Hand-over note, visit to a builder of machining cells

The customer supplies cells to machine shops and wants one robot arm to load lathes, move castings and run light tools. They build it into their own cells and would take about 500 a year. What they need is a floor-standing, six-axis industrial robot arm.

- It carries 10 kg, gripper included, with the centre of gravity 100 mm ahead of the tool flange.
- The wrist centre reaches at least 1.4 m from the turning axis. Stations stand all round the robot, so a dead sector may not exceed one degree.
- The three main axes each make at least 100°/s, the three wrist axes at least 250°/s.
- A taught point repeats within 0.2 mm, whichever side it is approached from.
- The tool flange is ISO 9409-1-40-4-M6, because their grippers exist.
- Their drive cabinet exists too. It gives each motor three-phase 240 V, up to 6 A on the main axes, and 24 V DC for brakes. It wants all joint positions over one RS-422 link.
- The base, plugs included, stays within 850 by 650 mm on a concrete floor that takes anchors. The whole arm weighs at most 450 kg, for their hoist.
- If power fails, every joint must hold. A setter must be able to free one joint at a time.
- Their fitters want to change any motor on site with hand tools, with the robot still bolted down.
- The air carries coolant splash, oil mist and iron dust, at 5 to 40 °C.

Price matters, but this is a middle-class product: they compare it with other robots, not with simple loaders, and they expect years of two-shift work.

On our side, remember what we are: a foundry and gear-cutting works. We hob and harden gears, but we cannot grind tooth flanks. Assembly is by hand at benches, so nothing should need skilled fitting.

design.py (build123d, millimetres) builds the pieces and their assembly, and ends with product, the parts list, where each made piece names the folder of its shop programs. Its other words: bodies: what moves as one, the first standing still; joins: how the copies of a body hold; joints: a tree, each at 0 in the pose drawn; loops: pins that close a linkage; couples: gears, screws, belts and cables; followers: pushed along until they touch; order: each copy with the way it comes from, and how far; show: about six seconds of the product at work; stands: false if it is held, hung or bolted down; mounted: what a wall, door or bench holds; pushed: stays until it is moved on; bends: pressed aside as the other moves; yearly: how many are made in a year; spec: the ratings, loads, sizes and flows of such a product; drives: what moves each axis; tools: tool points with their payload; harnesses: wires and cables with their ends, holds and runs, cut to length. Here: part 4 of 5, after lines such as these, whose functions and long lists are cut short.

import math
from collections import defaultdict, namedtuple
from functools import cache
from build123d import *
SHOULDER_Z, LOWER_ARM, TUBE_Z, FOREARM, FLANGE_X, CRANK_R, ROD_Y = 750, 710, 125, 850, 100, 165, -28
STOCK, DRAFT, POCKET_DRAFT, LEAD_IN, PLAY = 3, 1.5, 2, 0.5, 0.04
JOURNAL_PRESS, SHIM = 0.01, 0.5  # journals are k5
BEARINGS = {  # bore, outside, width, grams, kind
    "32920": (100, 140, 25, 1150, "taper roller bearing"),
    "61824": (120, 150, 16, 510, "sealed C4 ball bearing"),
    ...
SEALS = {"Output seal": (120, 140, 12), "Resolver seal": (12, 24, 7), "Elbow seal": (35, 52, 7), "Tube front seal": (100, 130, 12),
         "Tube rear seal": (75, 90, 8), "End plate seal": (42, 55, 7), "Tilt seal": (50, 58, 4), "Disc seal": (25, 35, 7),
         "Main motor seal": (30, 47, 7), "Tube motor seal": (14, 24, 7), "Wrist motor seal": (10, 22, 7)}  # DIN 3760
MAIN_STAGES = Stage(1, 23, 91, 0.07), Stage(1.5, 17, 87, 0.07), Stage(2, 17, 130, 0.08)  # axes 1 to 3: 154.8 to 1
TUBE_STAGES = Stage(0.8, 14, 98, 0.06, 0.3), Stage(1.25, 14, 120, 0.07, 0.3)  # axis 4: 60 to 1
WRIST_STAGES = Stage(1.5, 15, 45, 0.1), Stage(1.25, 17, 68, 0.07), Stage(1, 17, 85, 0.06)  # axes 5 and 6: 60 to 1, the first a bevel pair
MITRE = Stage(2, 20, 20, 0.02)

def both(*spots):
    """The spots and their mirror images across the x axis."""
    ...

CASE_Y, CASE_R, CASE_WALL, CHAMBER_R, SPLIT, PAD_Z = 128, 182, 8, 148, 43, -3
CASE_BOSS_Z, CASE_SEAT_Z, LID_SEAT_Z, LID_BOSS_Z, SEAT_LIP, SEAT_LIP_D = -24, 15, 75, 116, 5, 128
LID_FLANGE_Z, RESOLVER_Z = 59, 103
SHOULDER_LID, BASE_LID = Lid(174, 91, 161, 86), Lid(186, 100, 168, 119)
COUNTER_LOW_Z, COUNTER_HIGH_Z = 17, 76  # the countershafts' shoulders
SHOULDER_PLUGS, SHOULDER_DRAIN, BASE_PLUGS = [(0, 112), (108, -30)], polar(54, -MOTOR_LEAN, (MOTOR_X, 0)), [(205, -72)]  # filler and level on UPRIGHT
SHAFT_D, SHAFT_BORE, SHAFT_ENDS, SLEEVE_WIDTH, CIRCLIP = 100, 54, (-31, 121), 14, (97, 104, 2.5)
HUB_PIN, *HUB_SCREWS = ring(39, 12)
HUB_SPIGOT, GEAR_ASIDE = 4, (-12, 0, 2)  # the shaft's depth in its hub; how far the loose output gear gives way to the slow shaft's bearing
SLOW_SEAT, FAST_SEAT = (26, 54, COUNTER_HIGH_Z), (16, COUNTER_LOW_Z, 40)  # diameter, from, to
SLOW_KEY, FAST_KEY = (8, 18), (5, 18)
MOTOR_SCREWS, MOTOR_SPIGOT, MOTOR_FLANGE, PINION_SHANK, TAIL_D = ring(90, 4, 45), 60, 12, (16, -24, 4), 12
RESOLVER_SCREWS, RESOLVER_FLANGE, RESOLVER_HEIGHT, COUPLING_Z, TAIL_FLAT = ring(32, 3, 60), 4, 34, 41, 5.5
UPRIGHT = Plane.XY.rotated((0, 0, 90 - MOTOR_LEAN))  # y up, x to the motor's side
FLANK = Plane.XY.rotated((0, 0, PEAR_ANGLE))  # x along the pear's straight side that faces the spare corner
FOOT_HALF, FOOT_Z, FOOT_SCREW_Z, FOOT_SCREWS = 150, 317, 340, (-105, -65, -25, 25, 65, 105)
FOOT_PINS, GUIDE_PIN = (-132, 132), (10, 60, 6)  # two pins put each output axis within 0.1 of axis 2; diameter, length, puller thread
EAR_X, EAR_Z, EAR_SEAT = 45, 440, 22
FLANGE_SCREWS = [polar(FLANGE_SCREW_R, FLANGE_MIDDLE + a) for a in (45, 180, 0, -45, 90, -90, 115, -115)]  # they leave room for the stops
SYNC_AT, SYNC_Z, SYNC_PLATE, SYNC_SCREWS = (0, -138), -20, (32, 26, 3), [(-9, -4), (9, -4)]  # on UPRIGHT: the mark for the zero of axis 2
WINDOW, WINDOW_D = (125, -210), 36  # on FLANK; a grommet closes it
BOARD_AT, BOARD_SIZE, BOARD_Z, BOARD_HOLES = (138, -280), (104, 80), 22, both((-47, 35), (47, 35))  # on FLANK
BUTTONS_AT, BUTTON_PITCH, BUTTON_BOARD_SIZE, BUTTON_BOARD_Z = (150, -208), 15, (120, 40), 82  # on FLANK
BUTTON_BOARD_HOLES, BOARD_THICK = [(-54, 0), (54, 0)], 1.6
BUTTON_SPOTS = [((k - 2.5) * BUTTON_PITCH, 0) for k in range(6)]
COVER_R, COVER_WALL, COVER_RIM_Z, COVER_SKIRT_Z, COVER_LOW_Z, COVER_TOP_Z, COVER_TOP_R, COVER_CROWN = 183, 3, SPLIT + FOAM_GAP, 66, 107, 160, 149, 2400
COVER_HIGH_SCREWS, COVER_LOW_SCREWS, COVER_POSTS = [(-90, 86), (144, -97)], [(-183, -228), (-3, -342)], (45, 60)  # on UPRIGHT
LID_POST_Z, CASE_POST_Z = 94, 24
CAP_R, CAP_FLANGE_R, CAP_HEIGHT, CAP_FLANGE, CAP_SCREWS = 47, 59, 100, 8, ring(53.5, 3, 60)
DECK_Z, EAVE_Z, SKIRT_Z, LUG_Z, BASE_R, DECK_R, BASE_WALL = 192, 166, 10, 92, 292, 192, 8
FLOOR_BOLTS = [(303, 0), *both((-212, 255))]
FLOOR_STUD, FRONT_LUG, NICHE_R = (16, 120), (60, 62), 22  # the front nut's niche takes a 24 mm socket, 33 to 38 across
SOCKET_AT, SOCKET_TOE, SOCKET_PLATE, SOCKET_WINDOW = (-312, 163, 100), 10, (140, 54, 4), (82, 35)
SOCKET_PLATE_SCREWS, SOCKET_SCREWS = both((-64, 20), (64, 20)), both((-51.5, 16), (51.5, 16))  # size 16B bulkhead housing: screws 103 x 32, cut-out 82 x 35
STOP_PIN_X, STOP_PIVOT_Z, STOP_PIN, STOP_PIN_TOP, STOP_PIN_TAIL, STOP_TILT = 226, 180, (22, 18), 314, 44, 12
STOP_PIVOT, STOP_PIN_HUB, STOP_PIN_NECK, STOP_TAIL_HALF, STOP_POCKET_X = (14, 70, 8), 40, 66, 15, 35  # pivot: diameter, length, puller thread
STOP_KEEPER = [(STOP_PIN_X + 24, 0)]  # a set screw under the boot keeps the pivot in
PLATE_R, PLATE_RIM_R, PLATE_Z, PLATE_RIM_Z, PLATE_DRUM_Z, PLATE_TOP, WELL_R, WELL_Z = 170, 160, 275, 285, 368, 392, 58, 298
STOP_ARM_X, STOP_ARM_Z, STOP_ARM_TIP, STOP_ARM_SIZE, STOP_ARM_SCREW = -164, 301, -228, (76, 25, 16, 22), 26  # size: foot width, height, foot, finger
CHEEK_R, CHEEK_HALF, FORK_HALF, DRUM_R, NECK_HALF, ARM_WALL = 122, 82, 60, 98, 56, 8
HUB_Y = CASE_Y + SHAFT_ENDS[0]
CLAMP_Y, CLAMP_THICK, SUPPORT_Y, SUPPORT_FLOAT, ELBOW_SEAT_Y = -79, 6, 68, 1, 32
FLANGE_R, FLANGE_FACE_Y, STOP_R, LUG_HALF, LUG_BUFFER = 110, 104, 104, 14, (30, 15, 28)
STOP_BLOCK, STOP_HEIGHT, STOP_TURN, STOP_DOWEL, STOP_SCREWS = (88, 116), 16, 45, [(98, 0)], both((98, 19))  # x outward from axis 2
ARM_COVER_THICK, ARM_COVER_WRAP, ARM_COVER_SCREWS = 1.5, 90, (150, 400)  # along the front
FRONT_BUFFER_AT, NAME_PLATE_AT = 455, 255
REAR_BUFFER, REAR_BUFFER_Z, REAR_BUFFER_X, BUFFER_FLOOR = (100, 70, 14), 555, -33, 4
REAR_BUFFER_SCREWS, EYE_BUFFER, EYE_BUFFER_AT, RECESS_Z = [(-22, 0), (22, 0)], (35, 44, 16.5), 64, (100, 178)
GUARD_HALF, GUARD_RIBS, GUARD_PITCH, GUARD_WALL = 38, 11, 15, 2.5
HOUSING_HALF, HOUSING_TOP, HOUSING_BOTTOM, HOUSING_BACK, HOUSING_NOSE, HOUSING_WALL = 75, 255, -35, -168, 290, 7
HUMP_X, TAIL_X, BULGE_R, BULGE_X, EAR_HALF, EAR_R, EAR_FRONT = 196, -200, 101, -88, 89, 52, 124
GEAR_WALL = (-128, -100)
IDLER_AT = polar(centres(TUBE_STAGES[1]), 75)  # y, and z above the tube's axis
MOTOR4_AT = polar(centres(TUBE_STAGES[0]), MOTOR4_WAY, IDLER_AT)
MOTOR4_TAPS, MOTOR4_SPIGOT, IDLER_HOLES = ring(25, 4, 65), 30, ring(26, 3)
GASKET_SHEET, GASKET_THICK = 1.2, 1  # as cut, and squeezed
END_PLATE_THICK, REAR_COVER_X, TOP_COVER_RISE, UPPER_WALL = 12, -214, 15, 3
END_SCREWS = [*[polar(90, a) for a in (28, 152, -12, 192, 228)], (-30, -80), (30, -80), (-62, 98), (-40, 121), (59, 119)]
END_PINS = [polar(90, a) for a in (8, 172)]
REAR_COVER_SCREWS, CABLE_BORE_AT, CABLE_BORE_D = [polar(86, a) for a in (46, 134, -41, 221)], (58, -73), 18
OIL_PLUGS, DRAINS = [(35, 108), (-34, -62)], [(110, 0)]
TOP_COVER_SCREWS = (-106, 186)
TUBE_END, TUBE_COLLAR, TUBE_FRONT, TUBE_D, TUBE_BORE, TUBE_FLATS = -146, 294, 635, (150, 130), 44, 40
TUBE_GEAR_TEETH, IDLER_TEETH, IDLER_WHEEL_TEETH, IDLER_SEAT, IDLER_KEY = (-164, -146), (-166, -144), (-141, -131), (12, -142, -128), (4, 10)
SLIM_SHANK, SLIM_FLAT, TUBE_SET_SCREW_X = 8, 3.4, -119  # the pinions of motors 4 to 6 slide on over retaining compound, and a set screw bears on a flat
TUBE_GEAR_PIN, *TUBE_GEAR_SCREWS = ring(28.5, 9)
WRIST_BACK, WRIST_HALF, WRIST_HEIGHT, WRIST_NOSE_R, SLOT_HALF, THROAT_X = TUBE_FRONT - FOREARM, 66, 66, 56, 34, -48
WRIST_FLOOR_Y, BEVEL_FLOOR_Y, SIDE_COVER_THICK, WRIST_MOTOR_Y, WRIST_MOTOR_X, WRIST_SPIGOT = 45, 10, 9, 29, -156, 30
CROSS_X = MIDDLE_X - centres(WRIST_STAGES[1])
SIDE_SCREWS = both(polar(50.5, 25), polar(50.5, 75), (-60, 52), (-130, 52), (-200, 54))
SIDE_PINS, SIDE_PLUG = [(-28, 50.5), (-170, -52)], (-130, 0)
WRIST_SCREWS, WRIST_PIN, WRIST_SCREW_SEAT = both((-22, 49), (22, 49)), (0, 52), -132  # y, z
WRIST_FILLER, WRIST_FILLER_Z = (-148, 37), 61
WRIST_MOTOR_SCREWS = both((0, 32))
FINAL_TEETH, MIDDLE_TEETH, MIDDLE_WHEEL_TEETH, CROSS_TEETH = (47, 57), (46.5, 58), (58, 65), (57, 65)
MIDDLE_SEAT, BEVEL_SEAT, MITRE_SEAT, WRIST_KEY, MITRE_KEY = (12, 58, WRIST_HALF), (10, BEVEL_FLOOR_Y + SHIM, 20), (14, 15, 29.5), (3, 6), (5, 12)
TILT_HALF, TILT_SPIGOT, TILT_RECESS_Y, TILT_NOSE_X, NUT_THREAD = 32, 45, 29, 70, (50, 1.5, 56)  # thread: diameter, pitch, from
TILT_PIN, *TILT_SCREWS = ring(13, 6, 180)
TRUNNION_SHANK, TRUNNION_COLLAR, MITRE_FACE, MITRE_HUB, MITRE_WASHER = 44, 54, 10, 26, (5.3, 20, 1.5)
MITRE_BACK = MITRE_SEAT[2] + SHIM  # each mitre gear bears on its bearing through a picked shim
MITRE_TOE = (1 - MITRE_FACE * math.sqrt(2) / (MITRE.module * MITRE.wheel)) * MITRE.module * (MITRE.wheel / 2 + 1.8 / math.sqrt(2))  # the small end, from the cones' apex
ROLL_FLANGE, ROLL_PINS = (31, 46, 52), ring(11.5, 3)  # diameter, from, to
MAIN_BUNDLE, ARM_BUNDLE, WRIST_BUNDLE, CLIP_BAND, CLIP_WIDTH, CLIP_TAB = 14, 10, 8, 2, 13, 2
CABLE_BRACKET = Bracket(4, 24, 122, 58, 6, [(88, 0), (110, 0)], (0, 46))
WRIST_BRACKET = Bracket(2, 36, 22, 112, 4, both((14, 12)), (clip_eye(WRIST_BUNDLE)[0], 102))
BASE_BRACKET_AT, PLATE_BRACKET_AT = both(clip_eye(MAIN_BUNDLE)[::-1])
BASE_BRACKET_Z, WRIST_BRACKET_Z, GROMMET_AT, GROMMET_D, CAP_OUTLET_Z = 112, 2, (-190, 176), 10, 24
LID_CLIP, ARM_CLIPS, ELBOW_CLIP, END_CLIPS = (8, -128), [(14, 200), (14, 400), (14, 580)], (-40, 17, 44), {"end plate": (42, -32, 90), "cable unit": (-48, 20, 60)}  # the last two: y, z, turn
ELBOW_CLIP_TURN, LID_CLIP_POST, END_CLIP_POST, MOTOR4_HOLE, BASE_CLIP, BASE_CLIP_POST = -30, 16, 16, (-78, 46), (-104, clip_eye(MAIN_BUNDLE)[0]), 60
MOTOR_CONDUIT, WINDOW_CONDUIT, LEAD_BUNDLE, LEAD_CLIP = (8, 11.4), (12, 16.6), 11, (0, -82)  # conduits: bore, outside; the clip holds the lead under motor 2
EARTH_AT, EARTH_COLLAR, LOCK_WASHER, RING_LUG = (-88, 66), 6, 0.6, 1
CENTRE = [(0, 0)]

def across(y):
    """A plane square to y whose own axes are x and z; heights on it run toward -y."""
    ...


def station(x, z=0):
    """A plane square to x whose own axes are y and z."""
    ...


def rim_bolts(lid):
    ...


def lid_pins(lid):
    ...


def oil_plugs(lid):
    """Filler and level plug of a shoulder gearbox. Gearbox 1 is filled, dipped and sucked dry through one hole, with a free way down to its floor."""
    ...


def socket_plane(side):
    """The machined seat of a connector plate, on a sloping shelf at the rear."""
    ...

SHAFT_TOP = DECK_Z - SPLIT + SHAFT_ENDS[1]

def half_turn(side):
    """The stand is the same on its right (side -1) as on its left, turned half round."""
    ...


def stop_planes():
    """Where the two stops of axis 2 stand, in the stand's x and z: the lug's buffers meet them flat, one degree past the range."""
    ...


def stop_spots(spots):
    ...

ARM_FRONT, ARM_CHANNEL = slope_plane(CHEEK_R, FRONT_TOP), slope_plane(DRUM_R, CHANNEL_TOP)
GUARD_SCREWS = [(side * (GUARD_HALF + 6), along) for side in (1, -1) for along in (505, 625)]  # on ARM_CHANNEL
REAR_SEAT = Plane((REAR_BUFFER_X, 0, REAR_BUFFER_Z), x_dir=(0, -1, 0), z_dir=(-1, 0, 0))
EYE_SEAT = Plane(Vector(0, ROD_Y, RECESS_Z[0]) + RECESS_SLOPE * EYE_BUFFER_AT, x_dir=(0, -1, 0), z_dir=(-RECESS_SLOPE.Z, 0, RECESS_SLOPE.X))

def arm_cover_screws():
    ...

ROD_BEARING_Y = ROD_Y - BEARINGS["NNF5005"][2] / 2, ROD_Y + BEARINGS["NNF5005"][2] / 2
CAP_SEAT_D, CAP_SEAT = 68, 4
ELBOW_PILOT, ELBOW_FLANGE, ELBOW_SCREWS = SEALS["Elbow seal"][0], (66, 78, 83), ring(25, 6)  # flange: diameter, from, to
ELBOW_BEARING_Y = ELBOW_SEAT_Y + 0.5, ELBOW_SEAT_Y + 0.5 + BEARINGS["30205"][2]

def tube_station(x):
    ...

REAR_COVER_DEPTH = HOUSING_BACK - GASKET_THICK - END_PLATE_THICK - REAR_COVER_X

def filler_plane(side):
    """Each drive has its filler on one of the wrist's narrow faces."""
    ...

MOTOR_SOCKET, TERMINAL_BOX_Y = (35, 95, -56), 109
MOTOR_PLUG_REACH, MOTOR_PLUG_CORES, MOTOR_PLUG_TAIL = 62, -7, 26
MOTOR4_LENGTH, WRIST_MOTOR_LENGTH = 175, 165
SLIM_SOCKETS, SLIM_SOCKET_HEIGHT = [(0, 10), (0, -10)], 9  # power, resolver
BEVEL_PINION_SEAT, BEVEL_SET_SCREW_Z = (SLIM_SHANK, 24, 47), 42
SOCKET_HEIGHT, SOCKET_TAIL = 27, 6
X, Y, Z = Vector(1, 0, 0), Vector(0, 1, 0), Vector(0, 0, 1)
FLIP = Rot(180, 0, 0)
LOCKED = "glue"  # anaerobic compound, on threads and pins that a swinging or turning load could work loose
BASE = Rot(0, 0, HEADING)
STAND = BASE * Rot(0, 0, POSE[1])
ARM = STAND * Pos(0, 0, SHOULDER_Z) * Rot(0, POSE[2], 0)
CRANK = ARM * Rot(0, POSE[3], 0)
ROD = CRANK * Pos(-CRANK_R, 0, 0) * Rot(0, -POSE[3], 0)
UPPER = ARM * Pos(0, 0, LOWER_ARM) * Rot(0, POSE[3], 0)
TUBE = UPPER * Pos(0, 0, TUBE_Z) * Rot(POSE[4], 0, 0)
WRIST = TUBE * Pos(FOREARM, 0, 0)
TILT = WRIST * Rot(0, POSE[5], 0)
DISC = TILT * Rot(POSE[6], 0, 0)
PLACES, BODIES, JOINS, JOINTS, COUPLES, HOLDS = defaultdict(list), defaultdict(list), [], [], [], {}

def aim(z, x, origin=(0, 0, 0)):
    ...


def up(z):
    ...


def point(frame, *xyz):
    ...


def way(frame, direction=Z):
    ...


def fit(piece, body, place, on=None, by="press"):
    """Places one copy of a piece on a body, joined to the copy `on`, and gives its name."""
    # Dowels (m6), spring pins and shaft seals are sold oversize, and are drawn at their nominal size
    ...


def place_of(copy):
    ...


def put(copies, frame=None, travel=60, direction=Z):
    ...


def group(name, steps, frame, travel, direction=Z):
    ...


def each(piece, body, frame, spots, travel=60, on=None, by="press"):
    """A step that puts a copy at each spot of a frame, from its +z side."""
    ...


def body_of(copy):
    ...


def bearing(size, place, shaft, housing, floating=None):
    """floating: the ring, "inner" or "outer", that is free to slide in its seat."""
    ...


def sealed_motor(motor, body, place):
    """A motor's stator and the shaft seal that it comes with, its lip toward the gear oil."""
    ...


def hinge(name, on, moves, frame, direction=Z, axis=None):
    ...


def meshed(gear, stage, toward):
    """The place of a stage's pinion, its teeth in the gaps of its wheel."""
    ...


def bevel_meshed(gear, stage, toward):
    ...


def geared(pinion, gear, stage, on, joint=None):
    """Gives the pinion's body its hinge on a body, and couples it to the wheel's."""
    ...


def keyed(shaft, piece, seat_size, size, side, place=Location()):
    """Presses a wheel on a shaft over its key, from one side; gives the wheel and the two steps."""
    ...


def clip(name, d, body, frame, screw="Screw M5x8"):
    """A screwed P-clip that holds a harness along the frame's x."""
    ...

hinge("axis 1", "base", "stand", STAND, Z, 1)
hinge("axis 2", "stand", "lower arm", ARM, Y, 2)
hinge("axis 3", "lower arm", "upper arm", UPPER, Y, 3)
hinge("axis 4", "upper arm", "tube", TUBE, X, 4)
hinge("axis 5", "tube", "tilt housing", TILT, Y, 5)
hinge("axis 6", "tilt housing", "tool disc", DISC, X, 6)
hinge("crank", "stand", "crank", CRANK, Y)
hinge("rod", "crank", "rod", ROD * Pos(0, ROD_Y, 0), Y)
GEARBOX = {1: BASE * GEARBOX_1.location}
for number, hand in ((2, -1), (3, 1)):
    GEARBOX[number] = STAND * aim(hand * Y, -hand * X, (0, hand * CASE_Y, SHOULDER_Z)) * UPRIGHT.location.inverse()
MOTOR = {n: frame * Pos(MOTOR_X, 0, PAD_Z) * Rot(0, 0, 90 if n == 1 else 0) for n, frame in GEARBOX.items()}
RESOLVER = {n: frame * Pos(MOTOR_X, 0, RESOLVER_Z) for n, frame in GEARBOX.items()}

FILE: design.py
def gearbox(n, case, joint, driven, output_place):
    """Gears, lid, bearings, motor and resolver of axis 1, 2 or 3."""
    # Lid and motor go on over flange sealant, and the oil goes in last, through the filler. Neither is drawn
    frame, body, size = GEARBOX[n], body_of(case), BASE_LID if n == 1 else SHOULDER_LID
    lid = fit("Base lid" if n == 1 else "Shoulder lid", body, frame)
    output = fit("Crank gear" if n == 3 else "Output gear", driven, output_place)
    slow = fit("Slow shaft", f"slow shaft {n}", meshed(output, MAIN_STAGES[2], MOTOR[n]))
    slow_gear, slow_steps = keyed(slow, "Slow wheel", SLOW_SEAT, SLOW_KEY, 1)
    fast = fit("Fast shaft", f"fast shaft {n}", meshed(slow_gear, MAIN_STAGES[1], MOTOR[n]))
    fast_gear, fast_steps = keyed(fast, "Fast wheel", FAST_SEAT, FAST_KEY, -1)
    rotor_body, rotor_place = f"rotor {n}", meshed(fast_gear, MAIN_STAGES[0], MOTOR[n])
    rotor = fit("Main rotor", rotor_body, rotor_place * up(PAD_Z))
    pinion = fit("Main pinion", rotor_body, rotor_place, rotor)
    geared(slow, output, MAIN_STAGES[2], body, joint)
    geared(fast, slow_gear, MAIN_STAGES[1], body)
    geared(pinion, fast_gear, MAIN_STAGES[0], body)
    steps = [put(output, frame, 120)]
    ways_in = ({"from": way(frame), "travel": 130, "aside": {output: way(frame, Vector(GEAR_ASIDE))}},
               {"path": [way(frame, move) for move in (13 * Z, 40 * X, 120 * Z)]})  # the fast wheel slips in under the slow one
    for (shaft, b, wheel_steps), way_in in zip(((slow, "NJ205", slow_steps), (fast, "6202", fast_steps)), ways_in):
        # Wheel and both bearings are pressed on at the bench, the bearings by their inner rings.
        pressed = [put(bearing(b, place_of(shaft) * up(z), shaft, half, "outer"), frame, 30, end * Z)
                   for half, z, end in ((case, COUNTER_LOW_Z - BEARINGS[b][2], -1), (lid, COUNTER_HIGH_Z, 1))]
        steps += [{"group": body_of(shaft), "steps": [put(shaft), *wheel_steps, *pressed]}, {**put("@" + body_of(shaft)), **way_in}]
    steps += [each("Dowel 8x20", body, frame * up(SPLIT - 11), lid_pins(size), on=case), put(lid, frame, 120)]
    if n == 1:
        steps += [each("Bolt M8x30", body, frame * up(LID_FLANGE_Z), rim_bolts(size), 90)]
    else:
        steps += [each("Screw M8x60", body, frame * up(9) * FLIP, rim_bolts(size), 90), each("Nut M8", body, frame * up(LID_FLANGE_Z), rim_bolts(size))]
    for half, side in ((case, up(CASE_SEAT_Z) * FLIP), (lid, up(LID_SEAT_Z))):
        outward, width = output_place * side, BEARINGS["32920"][2]
        spacer = fit("Seal sleeve", driven, outward * up(width))
        ring_seal = fit("Sleeve O ring", driven, outward * up(width + 7), spacer)
        steps += [put(bearing("32920", outward, output, half), outward), each("Output shim", driven, outward * up(width), CENTRE),
                  *group(f"{spacer} sealed", [put(spacer), put(ring_seal, outward, 20)], outward, 40),
                  put(fit("Output seal", body, outward * up(width + 14) * FLIP, half), outward), put(fit("Circlip", driven, outward * up(width + SLEEVE_WIDTH), output, "snap"), outward)]
    motor = [*sealed_motor("Main motor", body, MOTOR[n]), *[fit(piece, body, MOTOR[n]) for piece in ("Main brake", "Motor plate")],
             fit("Motor plug", body, MOTOR[n] * aim(X, -Z if n == 1 else -Y, MOTOR_SOCKET)), rotor]
    steps += group(f"motor {n}", [put(motor), put(pinion, frame)], frame, 190 if n == 1 else 90, -Z)
    steps += [each("Screw M8x25", body, MOTOR[n] * up(-MOTOR_FLANGE) * FLIP, MOTOR_SCREWS, 40), each("Resolver shaft", rotor_body, rotor_place, CENTRE, 110, pinion, LOCKED),
              put(fit("Resolver seal", body, RESOLVER[n] * up(-4) * FLIP, lid), frame, 70),
              put([fit("Resolver", body, RESOLVER[n]), fit("Resolver rotor", rotor_body, rotor_place * up(RESOLVER_Z))], frame),
              each("Screw M4x12", body, RESOLVER[n] * up(RESOLVER_FLANGE), RESOLVER_SCREWS)]
    for direction, tip in ((X, TAIL_FLAT), (Y, TAIL_D / 2)):
        steps.append(each("Set screw M3x6", rotor_body, rotor_place * up(RESOLVER_Z + COUPLING_Z) * aim(direction, Z) * up(tip + 6), CENTRE, 12))
    if n > 1:
        steps.append(each("Oil plug", body, frame * up(RESOLVER_Z), [SHOULDER_DRAIN]))
    return steps + [each("Oil plug", body, frame * up(size.top + STOCK), oil_plugs(size))]


def bolted_clip(name, d, body, frame, size):
    """A clip on the leg of a bracket, with screw and nut."""
    leg = frame * aim(-X, Z, (0, *size.clip))
    return [*clip(name, d, body, leg, "Screw M5x12"), each("Nut M5", body, leg * up(-size.thick) * FLIP, CENTRE, 20)]


def bracket(name, d, body, frame):
    return [each("Cable bracket", body, frame, CENTRE, 30), each("Screw M6x16", body, frame * up(CABLE_BRACKET.thick), CABLE_BRACKET.screws, 30),
            *bolted_clip(name, d, body, frame, CABLE_BRACKET)]


def base_steps():
    base, pivot = fit("Base", "base", BASE), BASE * Pos(STOP_PIN_X, 0, STOP_PIVOT_Z)
    steps = [put(base), *gearbox(1, base, "axis 1", "stand", STAND * up(DECK_Z - SPLIT))]
    steps += bracket("under axis 1", MAIN_BUNDLE, "base", BASE * Pos(*BASE_BRACKET_AT, BASE_BRACKET_Z) * FLIP)
    foot = BASE * Pos(*BASE_CLIP, BASE_BRACKET_Z) * FLIP
    steps += [each(f"Post M5x{BASE_CLIP_POST}", "base", foot, CENTRE), *clip("base", MAIN_BUNDLE, "base", foot * up(BASE_CLIP_POST))]
    earth = BASE * Pos(*EARTH_AT, BASE_BRACKET_Z) * FLIP
    steps += [each(piece, "base", earth * up(z), CENTRE, 20) for piece, z in (("Earth stud", 0), ("Lock washer M5", EARTH_COLLAR), ("Nut M5", EARTH_COLLAR + LOCK_WASHER + RING_LUG))]
    hinge("stop pin", "base", "stop pin", pivot, X)
    JOINTS[-1]["range"] = [-STOP_TILT, STOP_TILT]
    steps += [put(fit("Stop pin", "stop pin", pivot), BASE), each("Stop pivot", "base", pivot * station(-STOP_PIVOT[1] / 2).location, CENTRE, 80, base),
              each("Set screw M4x5", "base", BASE * up(DECK_Z), STOP_KEEPER, 20),
              each("Stop boot", "base", BASE * up(DECK_Z), [(STOP_PIN_X, 0)], 140, base, "glue")]
    for side in (1, -1):
        shelf = BASE * socket_plane(side).location
        top = shelf * up(SOCKET_PLATE[2])
        steps += [each("Connector plate", "base", shelf, CENTRE), each("Screw M4x12", "base", top, SOCKET_PLATE_SCREWS),
                  put([fit("Base socket", "base", top), fit("Base plug", "base", top * up(SOCKET_HEIGHT))], shelf), each("Screw M4x8", "base", top * up(4), SOCKET_SCREWS, 80)]
    steps += [each("Resolver cap", "base", RESOLVER[1], CENTRE), each("Screw M4x16", "base", RESOLVER[1] * up(CAP_FLANGE), CAP_SCREWS, 130),
              each("Grommet", "base", RESOLVER[1] * aim(-Y, X, (0, -CAP_R, CAP_OUTLET_Z)), CENTRE, 20, "Resolver cap-1"), each("Grommet", "base", BASE * up(DECK_Z), [GROMMET_AT], 20, base)]
    lugs = BASE * up(LUG_Z - 2)
    return steps + [each("Floor stud", "base", BASE * up(FLOOR_STUD[1]), FLOOR_BOLTS, 180), each("Washer M16", "base", lugs, FLOOR_BOLTS, 100), each("Nut M16", "base", lugs * up(3), FLOOR_BOLTS, 100)]

def shoulder_gearbox(n, plate, *drive):
    """A shoulder gearbox, built on the bench and screwed to the side of the intermediate plate."""
    case, upright = fit("Gear case", "stand", GEARBOX[n]), GEARBOX[n] * UPRIGHT.location
    window = GEARBOX[n] * FLANK.location * Pos(*WINDOW)
    entry = fit("Cable grommet" if n == 2 else "Conduit grommet", "stand", window, case)
    HOLDS[f"window {n}"] = {"by": entry, "at": point(window, 0, 0, CASE_WALL / 2), "along": way(window)}
    bench = [put(case), put(entry, window, 20, -Z), *gearbox(n, case, *drive)]
    if n == 2:
        seat_face = upright * Pos(*SYNC_AT, SYNC_Z) * Rot(0, 180, 0)
        bench += [each("Sync plate", "stand", seat_face, CENTRE, 20), each("Screw M4x8", "stand", seat_face * up(SYNC_PLATE[2]), SYNC_SCREWS, 20)]
    centring = []
    if n == 3:
        # The flange's screws stay slack on the bench. With the foot tight, the arm's bearing has centred the flange: the last two screws
        # go in through the key holes and fix it, and the arm is swung to tighten the other six through the same holes.
        face = STAND * up(SHOULDER_Z) * across(FLANGE_FACE_Y).location
        bench += [put("Support flange-1", face), each("Screw M10x25", "stand", face * up(-11), FLANGE_SCREWS[2:]),
                  each("Dowel 12x32", "stand", face * up(-17), stop_spots(STOP_DOWEL), on="Support flange-1"),
                  put([fit("Arm stop", "stand", face * plane.location) for plane in stop_planes()], face),
                  each("Screw M8x25", "stand", face * up(STOP_HEIGHT - 8.5), stop_spots(STOP_SCREWS))]
        centring.append(each("Screw M10x25", "stand", face * up(-11), FLANGE_SCREWS[:2], 90))
    foot_y = FOOT_SCREW_Z - SHOULDER_Z
    feet, ear = [(x, foot_y) for x in FOOT_SCREWS], [(-EAR_X, EAR_Z - SHOULDER_Z)]
    return [*group(f"gearbox {n}", bench, upright, 200), each("Guide pin", "stand", upright * up(PAD_Z - 15), [(x, foot_y) for x in FOOT_PINS], 80, plate),
            each("Washer M12", "stand", upright * up(SPLIT), feet), each("Bolt M12x65", "stand", upright * up(SPLIT + 2.5), feet, 90),
            each("Washer M12", "stand", upright * up(EAR_SEAT), ear), each("Bolt M12x45", "stand", upright * up(EAR_SEAT + 2.5), ear, 90), *centring]


def stand_steps():
    plate, stop = fit("Intermediate plate", "stand", STAND), STAND * Pos(STOP_ARM_X, 0, STOP_ARM_Z) * Rot(0, 0, 180)
    bench = [put(plate), put(fit("Stop arm", "stand", stop), stop, 30, X),
             each("Screw M10x30", "stand", stop * station(STOP_ARM_SIZE[2]).location, [(side * STOP_ARM_SCREW, 0) for side in (1, -1)], 32)]
    steps = [each("Roll pin 10x24", "stand", STAND * up(SHAFT_TOP - 12), [HUB_PIN], on="Output gear-1"), *group("intermediate plate", bench, STAND, 100),
             each("Screw M12x45", "stand", STAND * up(WELL_Z), HUB_SCREWS, 160)]
    steps += bracket("over axis 1", MAIN_BUNDLE, "stand", STAND * Pos(*PLATE_BRACKET_AT, PLATE_TOP - 2))
    for n, side in ((2, 1), (3, -1)):
        steps += clip(f"lead {n}", LEAD_BUNDLE, "stand", STAND * half_turn(side).location * Pos(*LEAD_CLIP, PLATE_TOP))
    return steps + shoulder_gearbox(2, plate, "axis 2", "lower arm", ARM * across(-CASE_Y).location)


def lower_arm_steps():
    arm, flange = fit("Lower arm", "lower arm", ARM), fit("Support flange", "stand", STAND * aim(Y, -X, (0, 0, SHOULDER_Z)))
    left = ARM * aim(Y, X)
    bench = [put(arm), put(bearing("61824", left * up(SUPPORT_Y), flange, arm, "inner"), left)]
    for side in (1, -1):
        face = ARM * aim(side * X, Y, (side * LUG_HALF, FLANGE_FACE_Y - 2 - LUG_BUFFER[1] / 2, STOP_R))
        bench += [each("Lug buffer", "lower arm", face, CENTRE, 20), each("Screw M5x16", "lower arm", face * up(BUFFER_FLOOR), CENTRE, 50)]
    for piece, plane, screw, spots in (("Rear buffer", REAR_SEAT, "Button screw M5x16", REAR_BUFFER_SCREWS), ("Eye buffer", EYE_SEAT, "Screw M6x16", CENTRE)):
        bench += [each(piece, "lower arm", ARM * plane.location, CENTRE, 30), each(screw, "lower arm", ARM * plane.location * up(BUFFER_FLOOR), spots, 40)]
    steps = [each("Roll pin 10x24", "lower arm", left * up(-HUB_Y - 12), [HUB_PIN], on="Output gear-2"), *group("lower arm", bench, left, 60),
             each("Clamp ring", "lower arm", left * up(CLAMP_Y), CENTRE, 190), each("Screw M12x45", "lower arm", left * up(CLAMP_Y + CLAMP_THICK), HUB_SCREWS, 230)]
    hub = CRANK * aim(Y, -X)
    steps += shoulder_gearbox(3, "Intermediate plate-1", "crank", "crank", hub * up(CASE_Y))
    crank = fit("Crank", "crank", hub)
    crank_end = fit("Crank pin", "crank", hub * Pos(CRANK_R, 0, 0), crank)
    steps += [{"group": "crank", "steps": [put(crank), put(crank_end, hub, 60, -Z), each("Roll pin 10x24", "crank", hub * up(HUB_Y - 14), [HUB_PIN], on=crank)]},
              {"put": ["@crank"], "path": [way(hub, -52 * Z), way(ARM, -260 * X)]}]
    steps.append(each("Screw M10x180", "crank", hub * up(CASE_Y + SHAFT_ENDS[1]), HUB_SCREWS, 200))  # class 12.9, driven from outside gearbox 3
    rod = fit("Parallel rod", "rod", ROD * aim(Y, Z, (0, ROD_Y, 0)))
    rod_end = fit("Rod pin", "upper arm", UPPER * aim(Y, X, (-CRANK_R, 0, 0)), "Upper housing-1", LOCKED)
    eyes = [put(bearing("NNF5005", place_of(journal) * up(ROD_BEARING_Y[0]), journal, rod), ROD, 40, -Y) for journal in (crank_end, rod_end)]
    eyes.append(put([fit("Rod eye ring", "rod", place_of(rod) * Pos(x, 0, 0), rod) for x in (0, LOWER_ARM)], ROD, 40, -Y))
    end = place_of(crank_end) * up(ROD_BEARING_Y[0]) * FLIP
    steps += [{"group": "rod", "steps": [put(rod), *eyes]}, {"put": ["@rod"], "path": [way(ROD, -37 * Y), way(ROD, -260 * X)]}]
    return steps + [each("Wide washer M8", "crank", end, CENTRE, 20), each("Button screw M8x16", "crank", end * up(2), CENTRE, 30, crank_end, LOCKED)]


AXIS_4 = UPPER * tube_station(0).location
MOTOR[4] = AXIS_4 * Pos(*MOTOR4_AT, GEAR_WALL[1]) * FLIP
END_FACE = AXIS_4 * up(HOUSING_BACK - GASKET_THICK - END_PLATE_THICK) * Rot(0, 180, 0)


def from_behind(spots):
    return [(-y, z) for y, z in spots]


def upper_arm_steps():
    # Tube gear and motor go on over flange sealant, laid round each screw and dowel hole; sealant and oil are left out
    body, spindle, rear = "upper arm", TUBE * station(0).location, END_FACE
    housing, tube, gear = fit("Upper housing", body, UPPER), fit("Tube", "tube", spindle), fit("Tube gear", "tube", spindle)
    plate = fit("End plate", body, AXIS_4 * up(HOUSING_BACK - GASKET_THICK - END_PLATE_THICK))
    idler = fit("Idler shaft", "idler 4", meshed(gear, TUBE_STAGES[1], AXIS_4 * Pos(*IDLER_AT)))
    idler_gear, idler_steps = keyed(idler, "Idler wheel", IDLER_SEAT, IDLER_KEY, 1)
    pinion_place = meshed(idler_gear, TUBE_STAGES[0], MOTOR[4])
    rotor = fit("Tube rotor", "rotor 4", pinion_place * up(GEAR_WALL[1]) * FLIP)
    pinion = fit("Tube pinion", "rotor 4", pinion_place, rotor, LOCKED)
    geared(idler, gear, TUBE_STAGES[1], body, "axis 4")
    geared(pinion, idler_gear, TUBE_STAGES[0], body)
    seal_x = HOUSING_NOSE - SEALS["Tube front seal"][2]
    gear_face = spindle * up(TUBE_GEAR_TEETH[0] + 7) * FLIP
    bench = [put(housing), *clip("elbow", ARM_BUNDLE, body, UPPER * Pos(*ELBOW_CLIP) * Rot(0, 0, ELBOW_CLIP_TURN) * FLIP),
             {"group": "motor 4", "steps": [put([*sealed_motor("Tube motor", body, MOTOR[4]), rotor]), put(pinion, MOTOR[4]),
                                            each("Set screw M4x4", "rotor 4", pinion_place * station(SLIM_FLAT + 4, TUBE_SET_SCREW_X).location, CENTRE, 12)]},
             {"put": ["@motor 4"], "path": [way(UPPER, 55 * X), way(UPPER, 120 * Z)]},
             each("Screw M5x30", body, MOTOR[4] * up(GEAR_WALL[1] - GEAR_WALL[0] - 6), MOTOR4_TAPS[1:], 90),
             put(bearing("61918", AXIS_4 * up(seal_x - 2 - BEARINGS["61918"][2]), tube, housing), AXIS_4),
             put(fit("Tube front seal", body, AXIS_4 * up(HOUSING_NOSE) * FLIP, housing), AXIS_4),
             *group("tube", [put(tube), *[put(fit(piece, "tube", spindle, tube), rear, 460) for piece in ("Front wear sleeve", "Rear wear sleeve")]], AXIS_4, 480),
             put(fit("Tube rear seal", body, AXIS_4 * up(GEAR_WALL[0] + BEARINGS["61914"][2] + SEALS["Tube rear seal"][2] + 1) * FLIP, housing), rear, 100),
             put(bearing("61914", AXIS_4 * up(GEAR_WALL[0]), tube, housing), rear, 100), put(fit("Preload shim", "tube", spindle * up(GEAR_WALL[0] - SHIM)), rear, 100),
             put(fit("Dowel 6x16", "tube", spindle * Pos(*TUBE_GEAR_PIN, TUBE_END - 7), tube), rear),
             put(bearing("6000", place_of(idler) * up(GEAR_WALL[0]), idler, housing), rear, 100), *group("idler 4", [put(idler), *idler_steps], rear, 100),
             put(gear, rear, 90), each("Screw M6x25", "tube", gear_face, TUBE_GEAR_SCREWS)]
    inside = AXIS_4 * up(HOUSING_BACK - GASKET_THICK)
    lid = [put(plate), put(fit("End plate seal", body, inside * up(-SEALS["End plate seal"][2] - 1), plate), AXIS_4)]
    bench += [put(bearing("6000", place_of(idler) * up(HOUSING_BACK - GASKET_THICK - BEARINGS["6000"][2]), idler, plate, "outer"), rear),
              each("Dowel 6x16", body, rear * up(-END_PLATE_THICK - GASKET_THICK - 9), from_behind(END_PINS), on=housing), put(fit("End gasket", body, inside * up((GASKET_THICK - GASKET_SHEET) / 2)), rear),
              *group("end plate", lid, rear, 60), each("Screw M5x25", body, rear, from_behind(END_SCREWS)), each("Oil plug", body, rear, from_behind(OIL_PLUGS))]
    ears = [UPPER * aim(side * Y, X) for side in (1, -1)]
    pins = [fit("Elbow pin", body, ear) for ear in ears]
    steps = []
    for ear, journal in zip(ears, pins):
        steps += [each("Elbow ring", "lower arm", ear * up(ELBOW_SEAT_Y), CENTRE), put(bearing("30205", ear * up(ELBOW_BEARING_Y[0]), journal, "Lower arm-1"), ear),
                  each("Elbow seal", "lower arm", ear * up(NECK_HALF - SEALS["Elbow seal"][2]), CENTRE, 30, "Lower arm-1")]  # lip outward: it keeps dirt out and lets spent grease pass
    steps += [each("Rod spacer", body, place_of("Rod pin-1"), CENTRE, 20), *group("upper arm", bench, UPPER, 160)]
    for ear, journal in zip(ears, pins):
        top = ear * up(ELBOW_FLANGE[2])
        shimmed = [put(journal), put(fit("Elbow shim", body, ear * up(ELBOW_BEARING_Y[1])), ear, 30, -Z), each("Grease nipple", body, top, CENTRE, 20)]
        steps += [*group(f"{journal} shimmed", shimmed, ear, 70), each("Screw M6x20", body, top, ELBOW_SCREWS)]
    return steps + [put("Rod pin-1", UPPER, 110, -Y),
                    *[each(cap, body, ear * up(EAR_HALF - CAP_SEAT), CENTRE, 20, housing) for cap, ear in zip(("Elbow cap", "Light elbow cap"), ears)]]


def wrist_side(n, side, wrist, final, joint):
    """Axis 5 (left) or 6 (right): the steps for its inner bearings, and for bevel pair, spur stages, cover and motor."""
    frame = WRIST * aim(side * Y, X)
    MOTOR[n] = WRIST * aim(X, Y, (WRIST_MOTOR_X, side * WRIST_MOTOR_Y, 0))
    cover = fit("Side cover", "tube", frame * up(WRIST_HALF))
    middle = fit("Middle shaft", f"middle shaft {n}", meshed(final, WRIST_STAGES[2], MOTOR[n]))
    middle_gear, middle_steps = keyed(middle, "Middle wheel", MIDDLE_SEAT, WRIST_KEY, 1)
    cross = fit("Cross shaft", f"cross shaft {n}", meshed(middle_gear, WRIST_STAGES[1], MOTOR[n]))
    crown, cross_steps = keyed(cross, "Bevel wheel", BEVEL_SEAT, WRIST_KEY, -1, up(WRIST_MOTOR_Y) * FLIP)
    cone = bevel_meshed(crown, WRIST_STAGES[0], MOTOR[n])
    rotor = fit("Wrist rotor", f"rotor {n}", cone * up(CROSS_X - WRIST_MOTOR_X) * FLIP)
    pinion = fit("Bevel pinion", f"rotor {n}", cone, rotor, LOCKED)
    geared(middle, final, WRIST_STAGES[2], "tube", joint)
    geared(cross, middle_gear, WRIST_STAGES[1], "tube")
    geared(pinion, crown, WRIST_STAGES[0], "tube")
    outside = frame * up(WRIST_HALF + SIDE_COVER_THICK)
    inner = [put(bearing(size, place_of(shaft) * up(y - BEARINGS[size][2]), shaft, wrist), frame, 80)
             for size, shaft, y in (("609", middle, WRIST_FLOOR_Y), ("608", cross, BEVEL_FLOOR_Y))]
    shims = [put(fit("Bevel shim", body_of(cross), place_of(cross) * up(y)), frame, 20, end * Z) for y, end in ((BEVEL_FLOOR_Y, -1), (WRIST_HALF - SHIM, 1))]
    steps = [*group(f"cross shaft {n}", [put(cross), *cross_steps, *shims], frame, 90), *group(f"middle shaft {n}", [put(middle), *middle_steps], frame, 60)]
    steps += [put(bearing("608", place_of(shaft) * up(WRIST_HALF), shaft, cover, "outer"), frame, 20) for shaft in (middle, cross, *[final] * (n == 6))]
    motor = [put([*sealed_motor("Wrist motor", "tube", MOTOR[n]), rotor]), put(pinion, MOTOR[n]),
             each("Set screw M4x5", f"rotor {n}", cone * station(SLIM_FLAT + 5, BEVEL_SET_SCREW_Z).location, CENTRE, 12)]
    return inner, steps + [each("Dowel 4x10", "tube", frame * up(WRIST_HALF - 5.5), SIDE_PINS, on=wrist), put(cover, frame), each("Screw M4x12", "tube", outside * up(-4.5), SIDE_SCREWS),
                           each("Oil plug", "tube", outside * up(-2), [SIDE_PLUG]), each("Oil plug", "tube", WRIST * filler_plane(side).location, [WRIST_FILLER]),
                           *group(f"motor {n}", motor, MOTOR[n], 120, -Z),
                           each("Screw M4x12", "tube", MOTOR[n] * up(-6) * FLIP, WRIST_MOTOR_SCREWS, 200)]


def mitre_on(shaft):
    """A mitre gear, keyed and held on by a locked end screw; the tool disc hangs in its bearing by that screw."""
    gear, steps = keyed(shaft, "Mitre gear", MITRE_SEAT, MITRE_KEY, -1)
    toe, body = place_of(shaft) * up(MITRE_TOE) * FLIP, body_of(shaft)
    shim = put(fit("Mitre shim", body, place_of(shaft) * up(MITRE_SEAT[2])), place_of(shaft), 30, -Z)
    return gear, [shim, *steps, each("Wide washer M5", body, toe, CENTRE, 20), each("Screw M5x10", body, toe * up(MITRE_WASHER[2]), CENTRE, 20, shaft, LOCKED)]


def wrist_steps():
    # Side covers, motors and trunnions go on over flange sealant; sealant and oil are left out
    left, right, nose = TILT * aim(Y, X), TILT * aim(-Y, X), TILT * station(0).location
    wrist, housing = fit("Wrist body", "tube", WRIST), fit("Tilt housing", "tilt housing", nose)
    flange, retainer = fit("Tool disc", "tool disc", DISC * station(0).location), fit("Bearing nut", "tilt housing", nose, housing, LOCKED)
    driven, disc_steps = mitre_on(flange)
    tilt, hollow = fit("Tilt gear", "tilt housing", left), fit("Trunnion", "tilt housing", right, housing)
    roll = fit("Roll shaft", "roll shaft", bevel_meshed(driven, MITRE, right * up(TILT_HALF)))
    spur = fit("Roll gear", "roll gear", place_of(roll))
    hinge("roll gear", "tube", "roll gear", right)
    driver, roll_steps = mitre_on(roll)
    geared(driver, driven, MITRE, "tilt housing", "axis 6")
    sealed = group("bearing nut", [put(retainer), put(fit("Disc seal", "tilt housing", nose * up(80) * FLIP, retainer), nose, 20)], nose, 90, -Z)
    spindle = [put(flange), *sealed, put(bearing("3204", nose * up(MITRE_BACK), flange, housing), nose, 50, -Z), *disc_steps]
    roll_steps[1] = {"put": roll_steps[1]["put"], "path": [way(place_of(roll), 3.5 * X), way(right, -30 * Z)]}  # the key goes in along the bore
    cartridge = [put(hollow), put(bearing("3002", right * up(MITRE_BACK), roll, hollow), right, 40, -Z), put(roll, right, 50), *roll_steps]
    (left_bearings, left_drive), (right_bearings, right_drive) = wrist_side(5, 1, wrist, tilt, "axis 5"), wrist_side(6, -1, wrist, spur, "roll gear")
    bench = [put(wrist), *left_bearings, *right_bearings, *group("tilt housing", [put(housing), each("Oil plug", "tilt housing", nose * up(-31) * FLIP, CENTRE, 20)], TILT, 120, X)]
    bench += [each("Tilt seal", "tube", frame * up(SLOT_HALF), CENTRE, on=wrist) for frame in (left, right)]
    bench += [each("Tilt shim", "tube", frame * up(WRIST_FLOOR_Y - BEARINGS["61810"][2] - SHIM), CENTRE) for frame in (left, right)]
    bench += [put(bearing("61810", frame * up(WRIST_FLOOR_Y - BEARINGS["61810"][2]), journal, wrist), frame) for frame, journal in ((left, tilt), (right, hollow))]
    bench += [put(tilt, left), each("Roll pin 5x20", "tilt housing", left * up(TILT_RECESS_Y - 5), [TILT_PIN], on=tilt),
              each("Screw M5x25", "tilt housing", left * up(FINAL_TEETH[1] - 10), TILT_SCREWS),
              *group("roll shaft", cartridge, right, 80), put(spur, right), each("Roll pin 4x10", "roll shaft", place_of(roll) * up(ROLL_FLANGE[1] + 0.5), ROLL_PINS, 30, roll),
              *group("tool disc", spindle, nose, 90), *left_drive, *right_drive]
    tail = WRIST * aim(-X, -Z, (WRIST_MOTOR_X - WRIST_MOTOR_LENGTH, 0, WRIST_BRACKET_Z))
    bench += [each("Wrist bracket", "tube", tail, CENTRE, 30), each("Screw M4x8", "tube", tail * up(WRIST_BRACKET.thick), WRIST_BRACKET.screws, 140),
              *bolted_clip("wrist", WRIST_BUNDLE, "tube", tail, WRIST_BRACKET)]
    face = WRIST * station(0).location
    screws = [{"put": [fit("Screw M8x100", "tube", face * Pos(y, z, WRIST_SCREW_SEAT)) for y, z in WRIST_SCREWS if z * side > 0],
               "path": [way(WRIST, move) for move in (105 * X, side * 2.8 * Z, 59 * X, side * 90 * Z)]} for side in (1, -1)]
    return [each("Dowel 6x16", "tube", face * up(WRIST_BACK - 9), both(WRIST_PIN), on="Tube-1"), *group("wrist", bench, face, 260), *screws]


def board_steps():
    flank = GEARBOX[3] * FLANK.location
    main, small = flank * Pos(*BOARD_AT, BOARD_Z), flank * Pos(*BUTTONS_AT, BUTTON_BOARD_Z)
    panel = fit("Button board", "stand", small)
    return [each("Measurement board", "stand", main, CENTRE), each("Screw M4x8", "stand", main * up(BOARD_THICK), BOARD_HOLES),
            each("Post M4x60", "stand", flank * Pos(*BUTTONS_AT, BOARD_Z), BUTTON_BOARD_HOLES),
            *group("button unit", [put(panel), each("Brake button", "stand", small * up(BOARD_THICK), BUTTON_SPOTS, 20, panel, "solder")], small, 60),
            each("Screw M4x8", "stand", small * up(BOARD_THICK), BUTTON_BOARD_HOLES)]


def clip_steps():
    foot = GEARBOX[3] * FLANK.location * Pos(*LID_CLIP, LID_POST_Z) * Rot(0, 0, 90)
    steps = [each(f"Post M5x{LID_CLIP_POST}", "stand", foot, CENTRE), *clip("lid", ARM_BUNDLE, "stand", foot * up(LID_CLIP_POST))]
    for k, spot in enumerate(ARM_CLIPS, 1):
        steps += clip(f"arm {k}", ARM_BUNDLE, "lower arm", ARM * ARM_CHANNEL.location * Pos(*spot, 3) * Rot(0, 0, 90))
    for name, (y, z, turn) in END_CLIPS.items():
        foot = END_FACE * Pos(-y, z) * Rot(0, 0, turn)
        steps += [each(f"Post M5x{END_CLIP_POST}", "upper arm", foot, CENTRE), *clip(name, WRIST_BUNDLE, "upper arm", foot * up(END_CLIP_POST))]
    return steps


def cover_steps():
    steps = []
    for n, strip in ((2, "Blanking strip"), (3, "Button bezel")):
        frame, upright = GEARBOX[n], GEARBOX[n] * UPRIGHT.location
        cover = fit("Shoulder cover", "stand", frame)
        trimmed = [put(cover), {"put": [fit("Rim strip", "stand", frame * up(SPLIT), cover, "glue")], "in_place": "wound"},
                   each(strip, "stand", frame * FLANK.location * up(COVER_LOW_Z), [BUTTONS_AT], 60, cover, "glue")]
        posts = [(CASE_POST_Z, COVER_LOW_Z - COVER_WALL - CASE_POST_Z, COVER_LOW_SCREWS), *[(LID_POST_Z, length, [spot]) for length, spot in zip(COVER_POSTS, COVER_HIGH_SCREWS)]]
        steps.append(each("Shoulder gasket", "stand", frame * up(SPLIT), CENTRE, 130, f"Gear case-{n - 1}", "glue"))
        steps += [each(f"Post M5x{length}", "stand", upright * up(z), spots) for z, length, spots in posts] + group(f"cover {n}", trimmed, frame, 130)
        steps += [each("Button screw M5x10", "stand", upright * up(z + length + COVER_WALL), spots) for z, length, spots in posts]
    front, channel, roof, top_spots = ARM * ARM_FRONT.location, ARM * ARM_CHANNEL.location, UPPER * up(HOUSING_TOP), [(x, 0) for x in TOP_COVER_SCREWS]
    return steps + [
        each("Ribbed guard", "lower arm", channel, CENTRE, 30), each("Screw M4x8", "lower arm", channel * up(GUARD_WALL), GUARD_SCREWS, 30),
        each("Arm cover", "lower arm", front, CENTRE, 220), each("Button screw M5x10", "lower arm", front * up(ARM_COVER_THICK), arm_cover_screws()),
        each("Front buffer", "lower arm", front * up(ARM_COVER_THICK), [(0, FRONT_BUFFER_AT)], 30, "Arm cover-1", "glue"),
        each("Name plate", "lower arm", front * up(ARM_COVER_THICK), [(0, NAME_PLATE_AT)], 30, "Arm cover-1", "glue"),
        each("Rear gasket", "upper arm", END_FACE, CENTRE, 60, "End plate-1", "glue"), each("Top gasket", "upper arm", roof, CENTRE, 60, "Upper housing-1", "glue"),
        each("Post M5x30", "upper arm", END_FACE, REAR_COVER_SCREWS), each("Rear cover", "upper arm", END_FACE, CENTRE),
        each("Button screw M5x8", "upper arm", END_FACE * up(REAR_COVER_DEPTH), REAR_COVER_SCREWS),
        each("Post M5x12", "upper arm", roof, top_spots), each("Top cover", "upper arm", roof, CENTRE), each("Button screw M5x8", "upper arm", roof * up(TOP_COVER_RISE), top_spots)]


ORDER = [*base_steps(), *stand_steps(), *lower_arm_steps(), *board_steps(), *upper_arm_steps(), *clip_steps(), *wrist_steps(), *cover_steps()]


# ================================================================ harnesses
MOTOR_AMPS, BRAKE_AMPS = {1: 6, 2: 6, 3: 6, 4: 1.6, 5: 1.2, 6: 1.2}, {1: 0.5, 2: 0.5, 3: 0.5, 4: 0.25, 5: 0.25, 6: 0.25}
LINK, SIGNAL_CABLE = ["+24V", "TX+", "RX+", "GND", "TX-", "RX-", "SCREEN"], {"kind": "3x2x0.08 screened robot cable", "d": 3.6}
LINK_CABLE = {"kind": "3x2x0.14 screened robot cable", "d": 4}
CORE_COLOURS, PHASE_COLOURS = ["white", "red", "grey", "brown", "blue", "pink", "black"], ["black", "brown", "grey"]  # the seventh is the screen's sleeved drain wire


def windings(n):
    return ["EXC+", f"SIN{n}", f"COS{n}", "EXC-", "MID", "MID", "SCREEN"]


def phases(n):
    return [f"U{n}", f"V{n}", f"W{n}"]


def slot_pins(slot, columns):
    """A cable's pins on a two-row plug: each of its three pairs takes a column, and the screens take the last pins."""
    return [row * columns + 3 * slot + k + 1 for row in (0, 1) for k in range(3)] + [(2 - slot % 2) * columns - slot // 2]


def two_rows(columns, *cables):
    nets = {pin: net for slot, cable in enumerate(cables) for pin, net in zip(slot_pins(slot, columns), cable)}
    return [nets.get(pin + 1) for pin in range(2 * columns)]


COLUMNS = {"J1": 12, "J2": 11, "J4": 4, "wrist": 7, "motor": 4}  # no two plugs that lie together are alike
MEASURING_PINS = {"J1": two_rows(COLUMNS["J1"], *map(windings, (1, 2, 3))), "J2": two_rows(COLUMNS["J2"], *map(windings, (4, 5, 6))), "J4": two_rows(COLUMNS["J4"], LINK)}
BRAKE_PINS = {"J1": ["BRAKE1", "BRAKE2", "BRAKE3", "+24B", "RELEASE", *["0VB"] * 5], "J2": ["BRAKE4", "BRAKE5", "BRAKE6", *["0VB"] * 3]}
FLANKS = {n: GEARBOX[n] * FLANK.location for n in (2, 3)}


def end(on, by, frame, **more):
    """A wire end at a frame's origin, leaving along its z."""
    return {"on": on, "by": by, "at": point(frame, 0, 0, 0), "out": way(frame), "row": way(frame, X), **more}


def breakout(frame, at, direction):
    return {"at": point(frame, *at), "along": way(frame, direction)}


def led(frame, *spots):
    return [point(frame, *spot) for spot in spots]


def sleeved(*via, cover="braid"):
    """Braid inside the housings; a closed sleeve or conduit where motor wires cross the open stand."""
    return {"via": list(via), "cover": cover}


def signal_cable(nets, near_end, near_pins, far_end, far_pins=range(1, 8)):
    amps = lambda net: 0 if net == "SCREEN" else 0.3 if nets is LINK else 0.05
    return {**(LINK_CABLE if nets is LINK else SIGNAL_CABLE), "from": near_end, "to": far_end,
            "cores": [[net, str(near), str(far), colour, amps(net)] for net, near, far, colour in zip(nets, near_pins, far_pins, CORE_COLOURS)]}


def power_wires(n, source, first, target, target_first=1):
    size = "AWG16 flex" if n < 4 else "AWG24 flex"
    return [[net, f"{source}.{first + k}", f"{target}.{target_first + k}", f"{size} {colour}", MOTOR_AMPS[n] * (net != "PE")]
            for k, (net, colour) in enumerate(zip([*phases(n), "PE"], [*PHASE_COLOURS, "green-yellow"]))]

def brake_pair(n, source, source_pins, target, target_pins=(5, 6)):
    return [[net, f"{source}.{a}", f"{target}.{b}", f"AWG26 flex {colour}", BRAKE_AMPS[n]] for net, a, b, colour in zip((f"BRAKE{n}", "0VB"), source_pins, target_pins, ("red", "blue"))]


def brake_wires(n, header, *target):
    pin, row = BRAKE_PINS[header].index(f"BRAKE{n}") + 1, len(BRAKE_PINS[header]) // 2
    return brake_pair(n, "buttons", (pin, pin + row), *target)


ARM_PLUG = FLANKS[3] * aim(X, Y, (45, -228, CASE_WALL + 7))
WRIST_PLUGS = {name: (plug, AXIS_4 * aim(Y, Z, (y, 24, -196))) for name, plug, y in (("power", "Micro-Fit 2x6", 26), ("signal", f"Micro-Fit 2x{COLUMNS['wrist']}", 44))}  # under the rear cover
WRIST_POWER_PINS = {5: 1, 6: 7}  # each motor's first pin of six


def lower_harness():
    ends = {"board": {"board": "Measurement board-1", "ref": "J1", "fitted_in_place": True}, "buttons": {"board": "Button board-1", "ref": "J1"},
            "link": {"board": "Measurement board-1", "ref": "J4"}, "arm": end("Gear case-2", "Micro-Fit 2x6", ARM_PLUG, mates="Arm harness.lower")}
    for name, k in (("signal", 1), ("power", 2)):
        ends[name] = end(f"Connector plate-{k}", "heavy-duty 40", place_of(f"Base socket-{k}") * up(-SOCKET_TAIL) * FLIP, drawn=f"Base socket-{k}", fitted_in_place=True, keyed="coding pins")
    for n in (1, 2, 3):
        tail = place_of(f"Motor plug-{n}") * station(MOTOR_PLUG_CORES, MOTOR_PLUG_REACH).location
        ends[f"motor{n}"] = end(f"Main motor-{n}", "M17 6", tail, drawn=f"Motor plug-{n}", keyed="marker sleeves")
        ends[f"resolver{n}"] = end(f"Resolver-{n}", "solder", RESOLVER[n] * aim(-Y, X, (0, -26, CAP_OUTLET_Z)), pitch=1.5)
    ends["resolver1"]["after"] = "Resolver-1"
    ends["earth"] = end("Earth stud-1", "ring M5", BASE * aim(-X, -Z, (*EARTH_AT, BASE_BRACKET_Z - EARTH_COLLAR - LOCK_WASHER)))
    ties = {f"tie {n}": {"tie": post_copy, "after": post_copy, **breakout(FLANKS[n], (FLANKS[n].inverse() * place_of(post_copy)).position + (-5.5, 3.5, 50), Vector(0.5, 0.8, 0.3).normalized())}
            for n, post_copy in ((2, "Post M5x80-2"), (3, "Post M5x80-4"))}
    runs = [sleeved("power", 255, *led(BASE, (-268, -150, 48), (-215, -95, 36), (-180, -30, 40)), "fork"),
            ["signal", 260, *led(BASE, (-268, 150, 50), (-215, 95, 40), (-180, 30, 42)), "fork"],
            sleeved("motor1", 175, *led(BASE, (-180, -60, 30)), "fork"),
            ["earth", 125, *led(BASE, (-135, 58, 98), (-152, 25, 66)), "fork"],
            ["resolver1", 245, *led(RESOLVER[1], (0, -70, CAP_OUTLET_Z)), *led(BASE, (-240, 150, 268)), "deck", 280, *led(BASE, (*GROMMET_AT, 150), (-180, 90, 66)), "fork"],
            sleeved("fork", 26, "base", 128, "under axis 1"), sleeved("under axis 1", 410, "over axis 1", 20, "boot", cover="sleeve"),
            *[sleeved("boot", 215, *led(side, (-14, -26, 494), (-42, -64, 450)), f"lead {n}", 250, f"motor{n}", cover=f"conduit {MOTOR_CONDUIT[0]}")
              for n, side in ((2, STAND), (3, STAND * Rot(0, 0, 180)))],
            ["boot", 215, *led(STAND, (-20, -25, 512), (-75, -80, 524)), "window 2", 180, *led(FLANKS[2], (190, -232, 48)), "tie 2", 135, "resolver2"],
            sleeved("boot", 210, *led(STAND, (22, 18, 508), (76, 74, 523)), "window 3", 16, "fan", cover=f"conduit {WINDOW_CONDUIT[0]}"),
            ["fan", 168, *led(FLANKS[3], (190, -232, 48)), "tie 3", 135, "resolver3"],
            ["fan", 165, *led(FLANKS[3], (135, -238, 68), (152, -285, 78)), "board"],
            ["fan", 160, *led(FLANKS[3], (140, -236, 62), (170, -280, 78)), "link"],
            ["fan", 64, "buttons"], ["fan", 95, *led(FLANKS[3], (105, -226, 40)), "arm"]]
    wires = [wire for n in (1, 2, 3) for wire in (*power_wires(n, "power", 4 * n - 3, f"motor{n}"), *brake_wires(n, "J1", f"motor{n}"), *power_wires(n + 3, "power", 4 * n + 9, "arm", 4 * n - 3))]
    wires += [[net, f"power.{25 + k}", f"buttons.{pin}", f"AWG20 flex {colour}", sum(BRAKE_AMPS.values())]
              for k, (net, pin, colour) in enumerate((("+24B", 4, "red"), ("RELEASE", 5, "orange"), ("0VB", 9, "blue")))]
    wires += [["PE", "power.28", "earth.1", "AWG16 flex green-yellow", 0]]
    return {"name": "Lower harness", "after": "@button unit", "ends": ends, "runs": runs, "wires": wires,
            "holds": {**{name: HOLDS[name] for name in ("base", "under axis 1", "over axis 1", "lead 2", "lead 3", "window 2", "window 3")}, "fork": breakout(BASE, (-130, 0, 43), X),
                      "boot": breakout(Pos(*HOLDS["over axis 1"]["at"]), (0, 0, 20), Z),  # a shrunk boot joins the sleeve to the three conduits
                      "fan": breakout(FLANKS[3], (*WINDOW, CASE_WALL / 2 + 16), Z), "deck": {"by": "Grommet-2", **breakout(BASE, (*GROMMET_AT, DECK_Z - 2), Z)}, **ties},
            "cables": [signal_cable(LINK, "link", slot_pins(0, COLUMNS["J4"]), "signal"),
                       *[signal_cable(windings(n), "board", slot_pins(n - 1, COLUMNS["J1"]), f"resolver{n}") for n in (1, 2, 3)]]}


def slim_motor_ends(n, motor, length):
    return {f"{name}{n}": end(motor, plug, MOTOR[n] * Pos(*spot, -length - SLIM_SOCKET_HEIGHT) * FLIP, keyed="marker sleeves")
            for name, plug, spot in zip(("motor", "resolver"), ("Micro-Fit 2x3", f"DF11 2x{COLUMNS['motor']}"), SLIM_SOCKETS)}


def arm_harness():
    ends = {"board": {"board": "Measurement board-1", "ref": "J2"}, "buttons": {"board": "Button board-1", "ref": "J2"},
            "lower": end("Gear case-2", "Micro-Fit 2x6", ARM_PLUG * FLIP, mates="Lower harness.arm"), **slim_motor_ends(4, "Tube motor-1", MOTOR4_LENGTH),
            **{name: end("End plate-1", plug, frame * FLIP, mates=f"Wrist harness.{name}", fitted_in_place=True) for name, (plug, frame) in WRIST_PLUGS.items()}}
    runs = [["board", 243, *led(FLANKS[3], (97, -292, 79), (30, -228, 76), (0, -178, 86)), "lid"],
            sleeved("buttons", 195, *led(FLANKS[3], (95, -192, 50), (30, -200, 72), (0, -175, 93)), "lid"),
            sleeved("lower", 170, *led(FLANKS[3], (0, -215, 45), (-4, -180, 90)), "lid"),
            sleeved("lid", 620, *led(FLANKS[3], (0, -88, 132), (0, -40, 146), (0, 0, 104), (0, 0, -80)), *led(ARM, (18, 8, 22), (62, 0, 78), (95, 0, 140)), "arm 1", 202, "arm 2", 182, "arm 3"),
            sleeved("arm 3", 225, *led(ARM, (48, 0, 690)), *led(UPPER, (0, 0, 28)), "elbow"),
            sleeved("elbow", 305, *led(UPPER, (*MOTOR4_HOLE, 66), (-70, 52, 120), (-25, 46, 185)), "motor bay"),
            *[["motor bay", 140, *led(UPPER, (140, 8, 210 + rise)), name] for name, rise in (("motor4", -10), ("resolver4", 10))],
            sleeved("elbow", 220, *led(AXIS_4, (*CABLE_BORE_AT, -112), (*CABLE_BORE_AT, -180)), "end plate"),
            ["end plate", 60, "power"], ["end plate", 52, "signal"]]
    wires = [*power_wires(4, "lower", 1, "motor4"), *brake_wires(4, "J2", "motor4")]
    for n, pin in WRIST_POWER_PINS.items():
        wires += [*power_wires(n, "lower", 4 * n - 15, "power", pin), *brake_wires(n, "J2", "power", (pin + 4, pin + 5))]
    far_ends = {4: ("resolver4", slot_pins(0, COLUMNS["motor"])), **{n: ("signal", slot_pins(n - 5, COLUMNS["wrist"])) for n in (5, 6)}}
    return {"name": "Arm harness", "after": "@wrist", "ends": ends, "runs": runs, "wires": wires,
            "holds": {**{name: HOLDS[name] for name in ("lid", "arm 1", "arm 2", "arm 3", "elbow", "end plate")}, "motor bay": breakout(UPPER, (85, 40, 210), X)},
            "cables": [signal_cable(windings(n), "board", slot_pins(n - 4, COLUMNS["J2"]), *far) for n, far in far_ends.items()]}


def wrist_harness():
    """The twisting cable unit. It is plugged and clipped to the wrist on the bench and fed into the tube with it; both rear plugs pass the tube gear's bore."""
    ends = {name: end("End plate-1", plug, frame, mates=f"Arm harness.{name}", after="@wrist") for name, (plug, frame) in WRIST_PLUGS.items()}
    for n in (5, 6):
        ends |= slim_motor_ends(n, f"Wrist motor-{n - 4}", WRIST_MOTOR_LENGTH)
    runs = [sleeved("cable unit", 672, *led(AXIS_4, (0, 0, -170), (0, 0, 100)), "wrist"),
            ["cable unit", 160, *led(AXIS_4, (-30, 62, -202), (6, 80, -200), (36, 68, -197)), "signal"],
            ["cable unit", 130, *led(AXIS_4, (-30, 58, -200), (-4, 72, -196), (18, 66, -196)), "power"],
            ["wrist", 135, *led(place_of("Wrist bracket-1"), (-12, 5, 76), (-8, -28, 58)), "resolver5"],
            *[["wrist", length, name] for name, length in (("motor5", 110), ("motor6", 90), ("resolver6", 95))]]
    return {"name": "Wrist harness", "after": HOLDS["wrist"]["by"], "ends": ends, "runs": runs,
            "holds": {"wrist": HOLDS["wrist"], "cable unit": {**HOLDS["cable unit"], "after": "@wrist"}},
            "wires": [wire for n, pin in WRIST_POWER_PINS.items() for wire in (*power_wires(n, "power", pin, f"motor{n}"), *brake_pair(n, "power", (pin + 4, pin + 5), f"motor{n}"))],
            "cables": [signal_cable(windings(n), "signal", slot_pins(n - 5, COLUMNS["wrist"]), f"resolver{n}", slot_pins(0, COLUMNS["motor"])) for n in (5, 6)]}


# ================================================================ the list of pieces
PAINT, IVORY, RUBBER = "#ebe6d5 paint", "#ebe6d5 plastic", "black rubber"
IRON, DUCTILE, CAST_ALU, ALU, GEAR_STEEL, ALLOY, C45 = ("cast iron", "ductile iron", "aluminium A356", "aluminium 6061-T6", "case-hardening steel 16MnCr5", "alloy steel 42CrMo4", "steel C45")
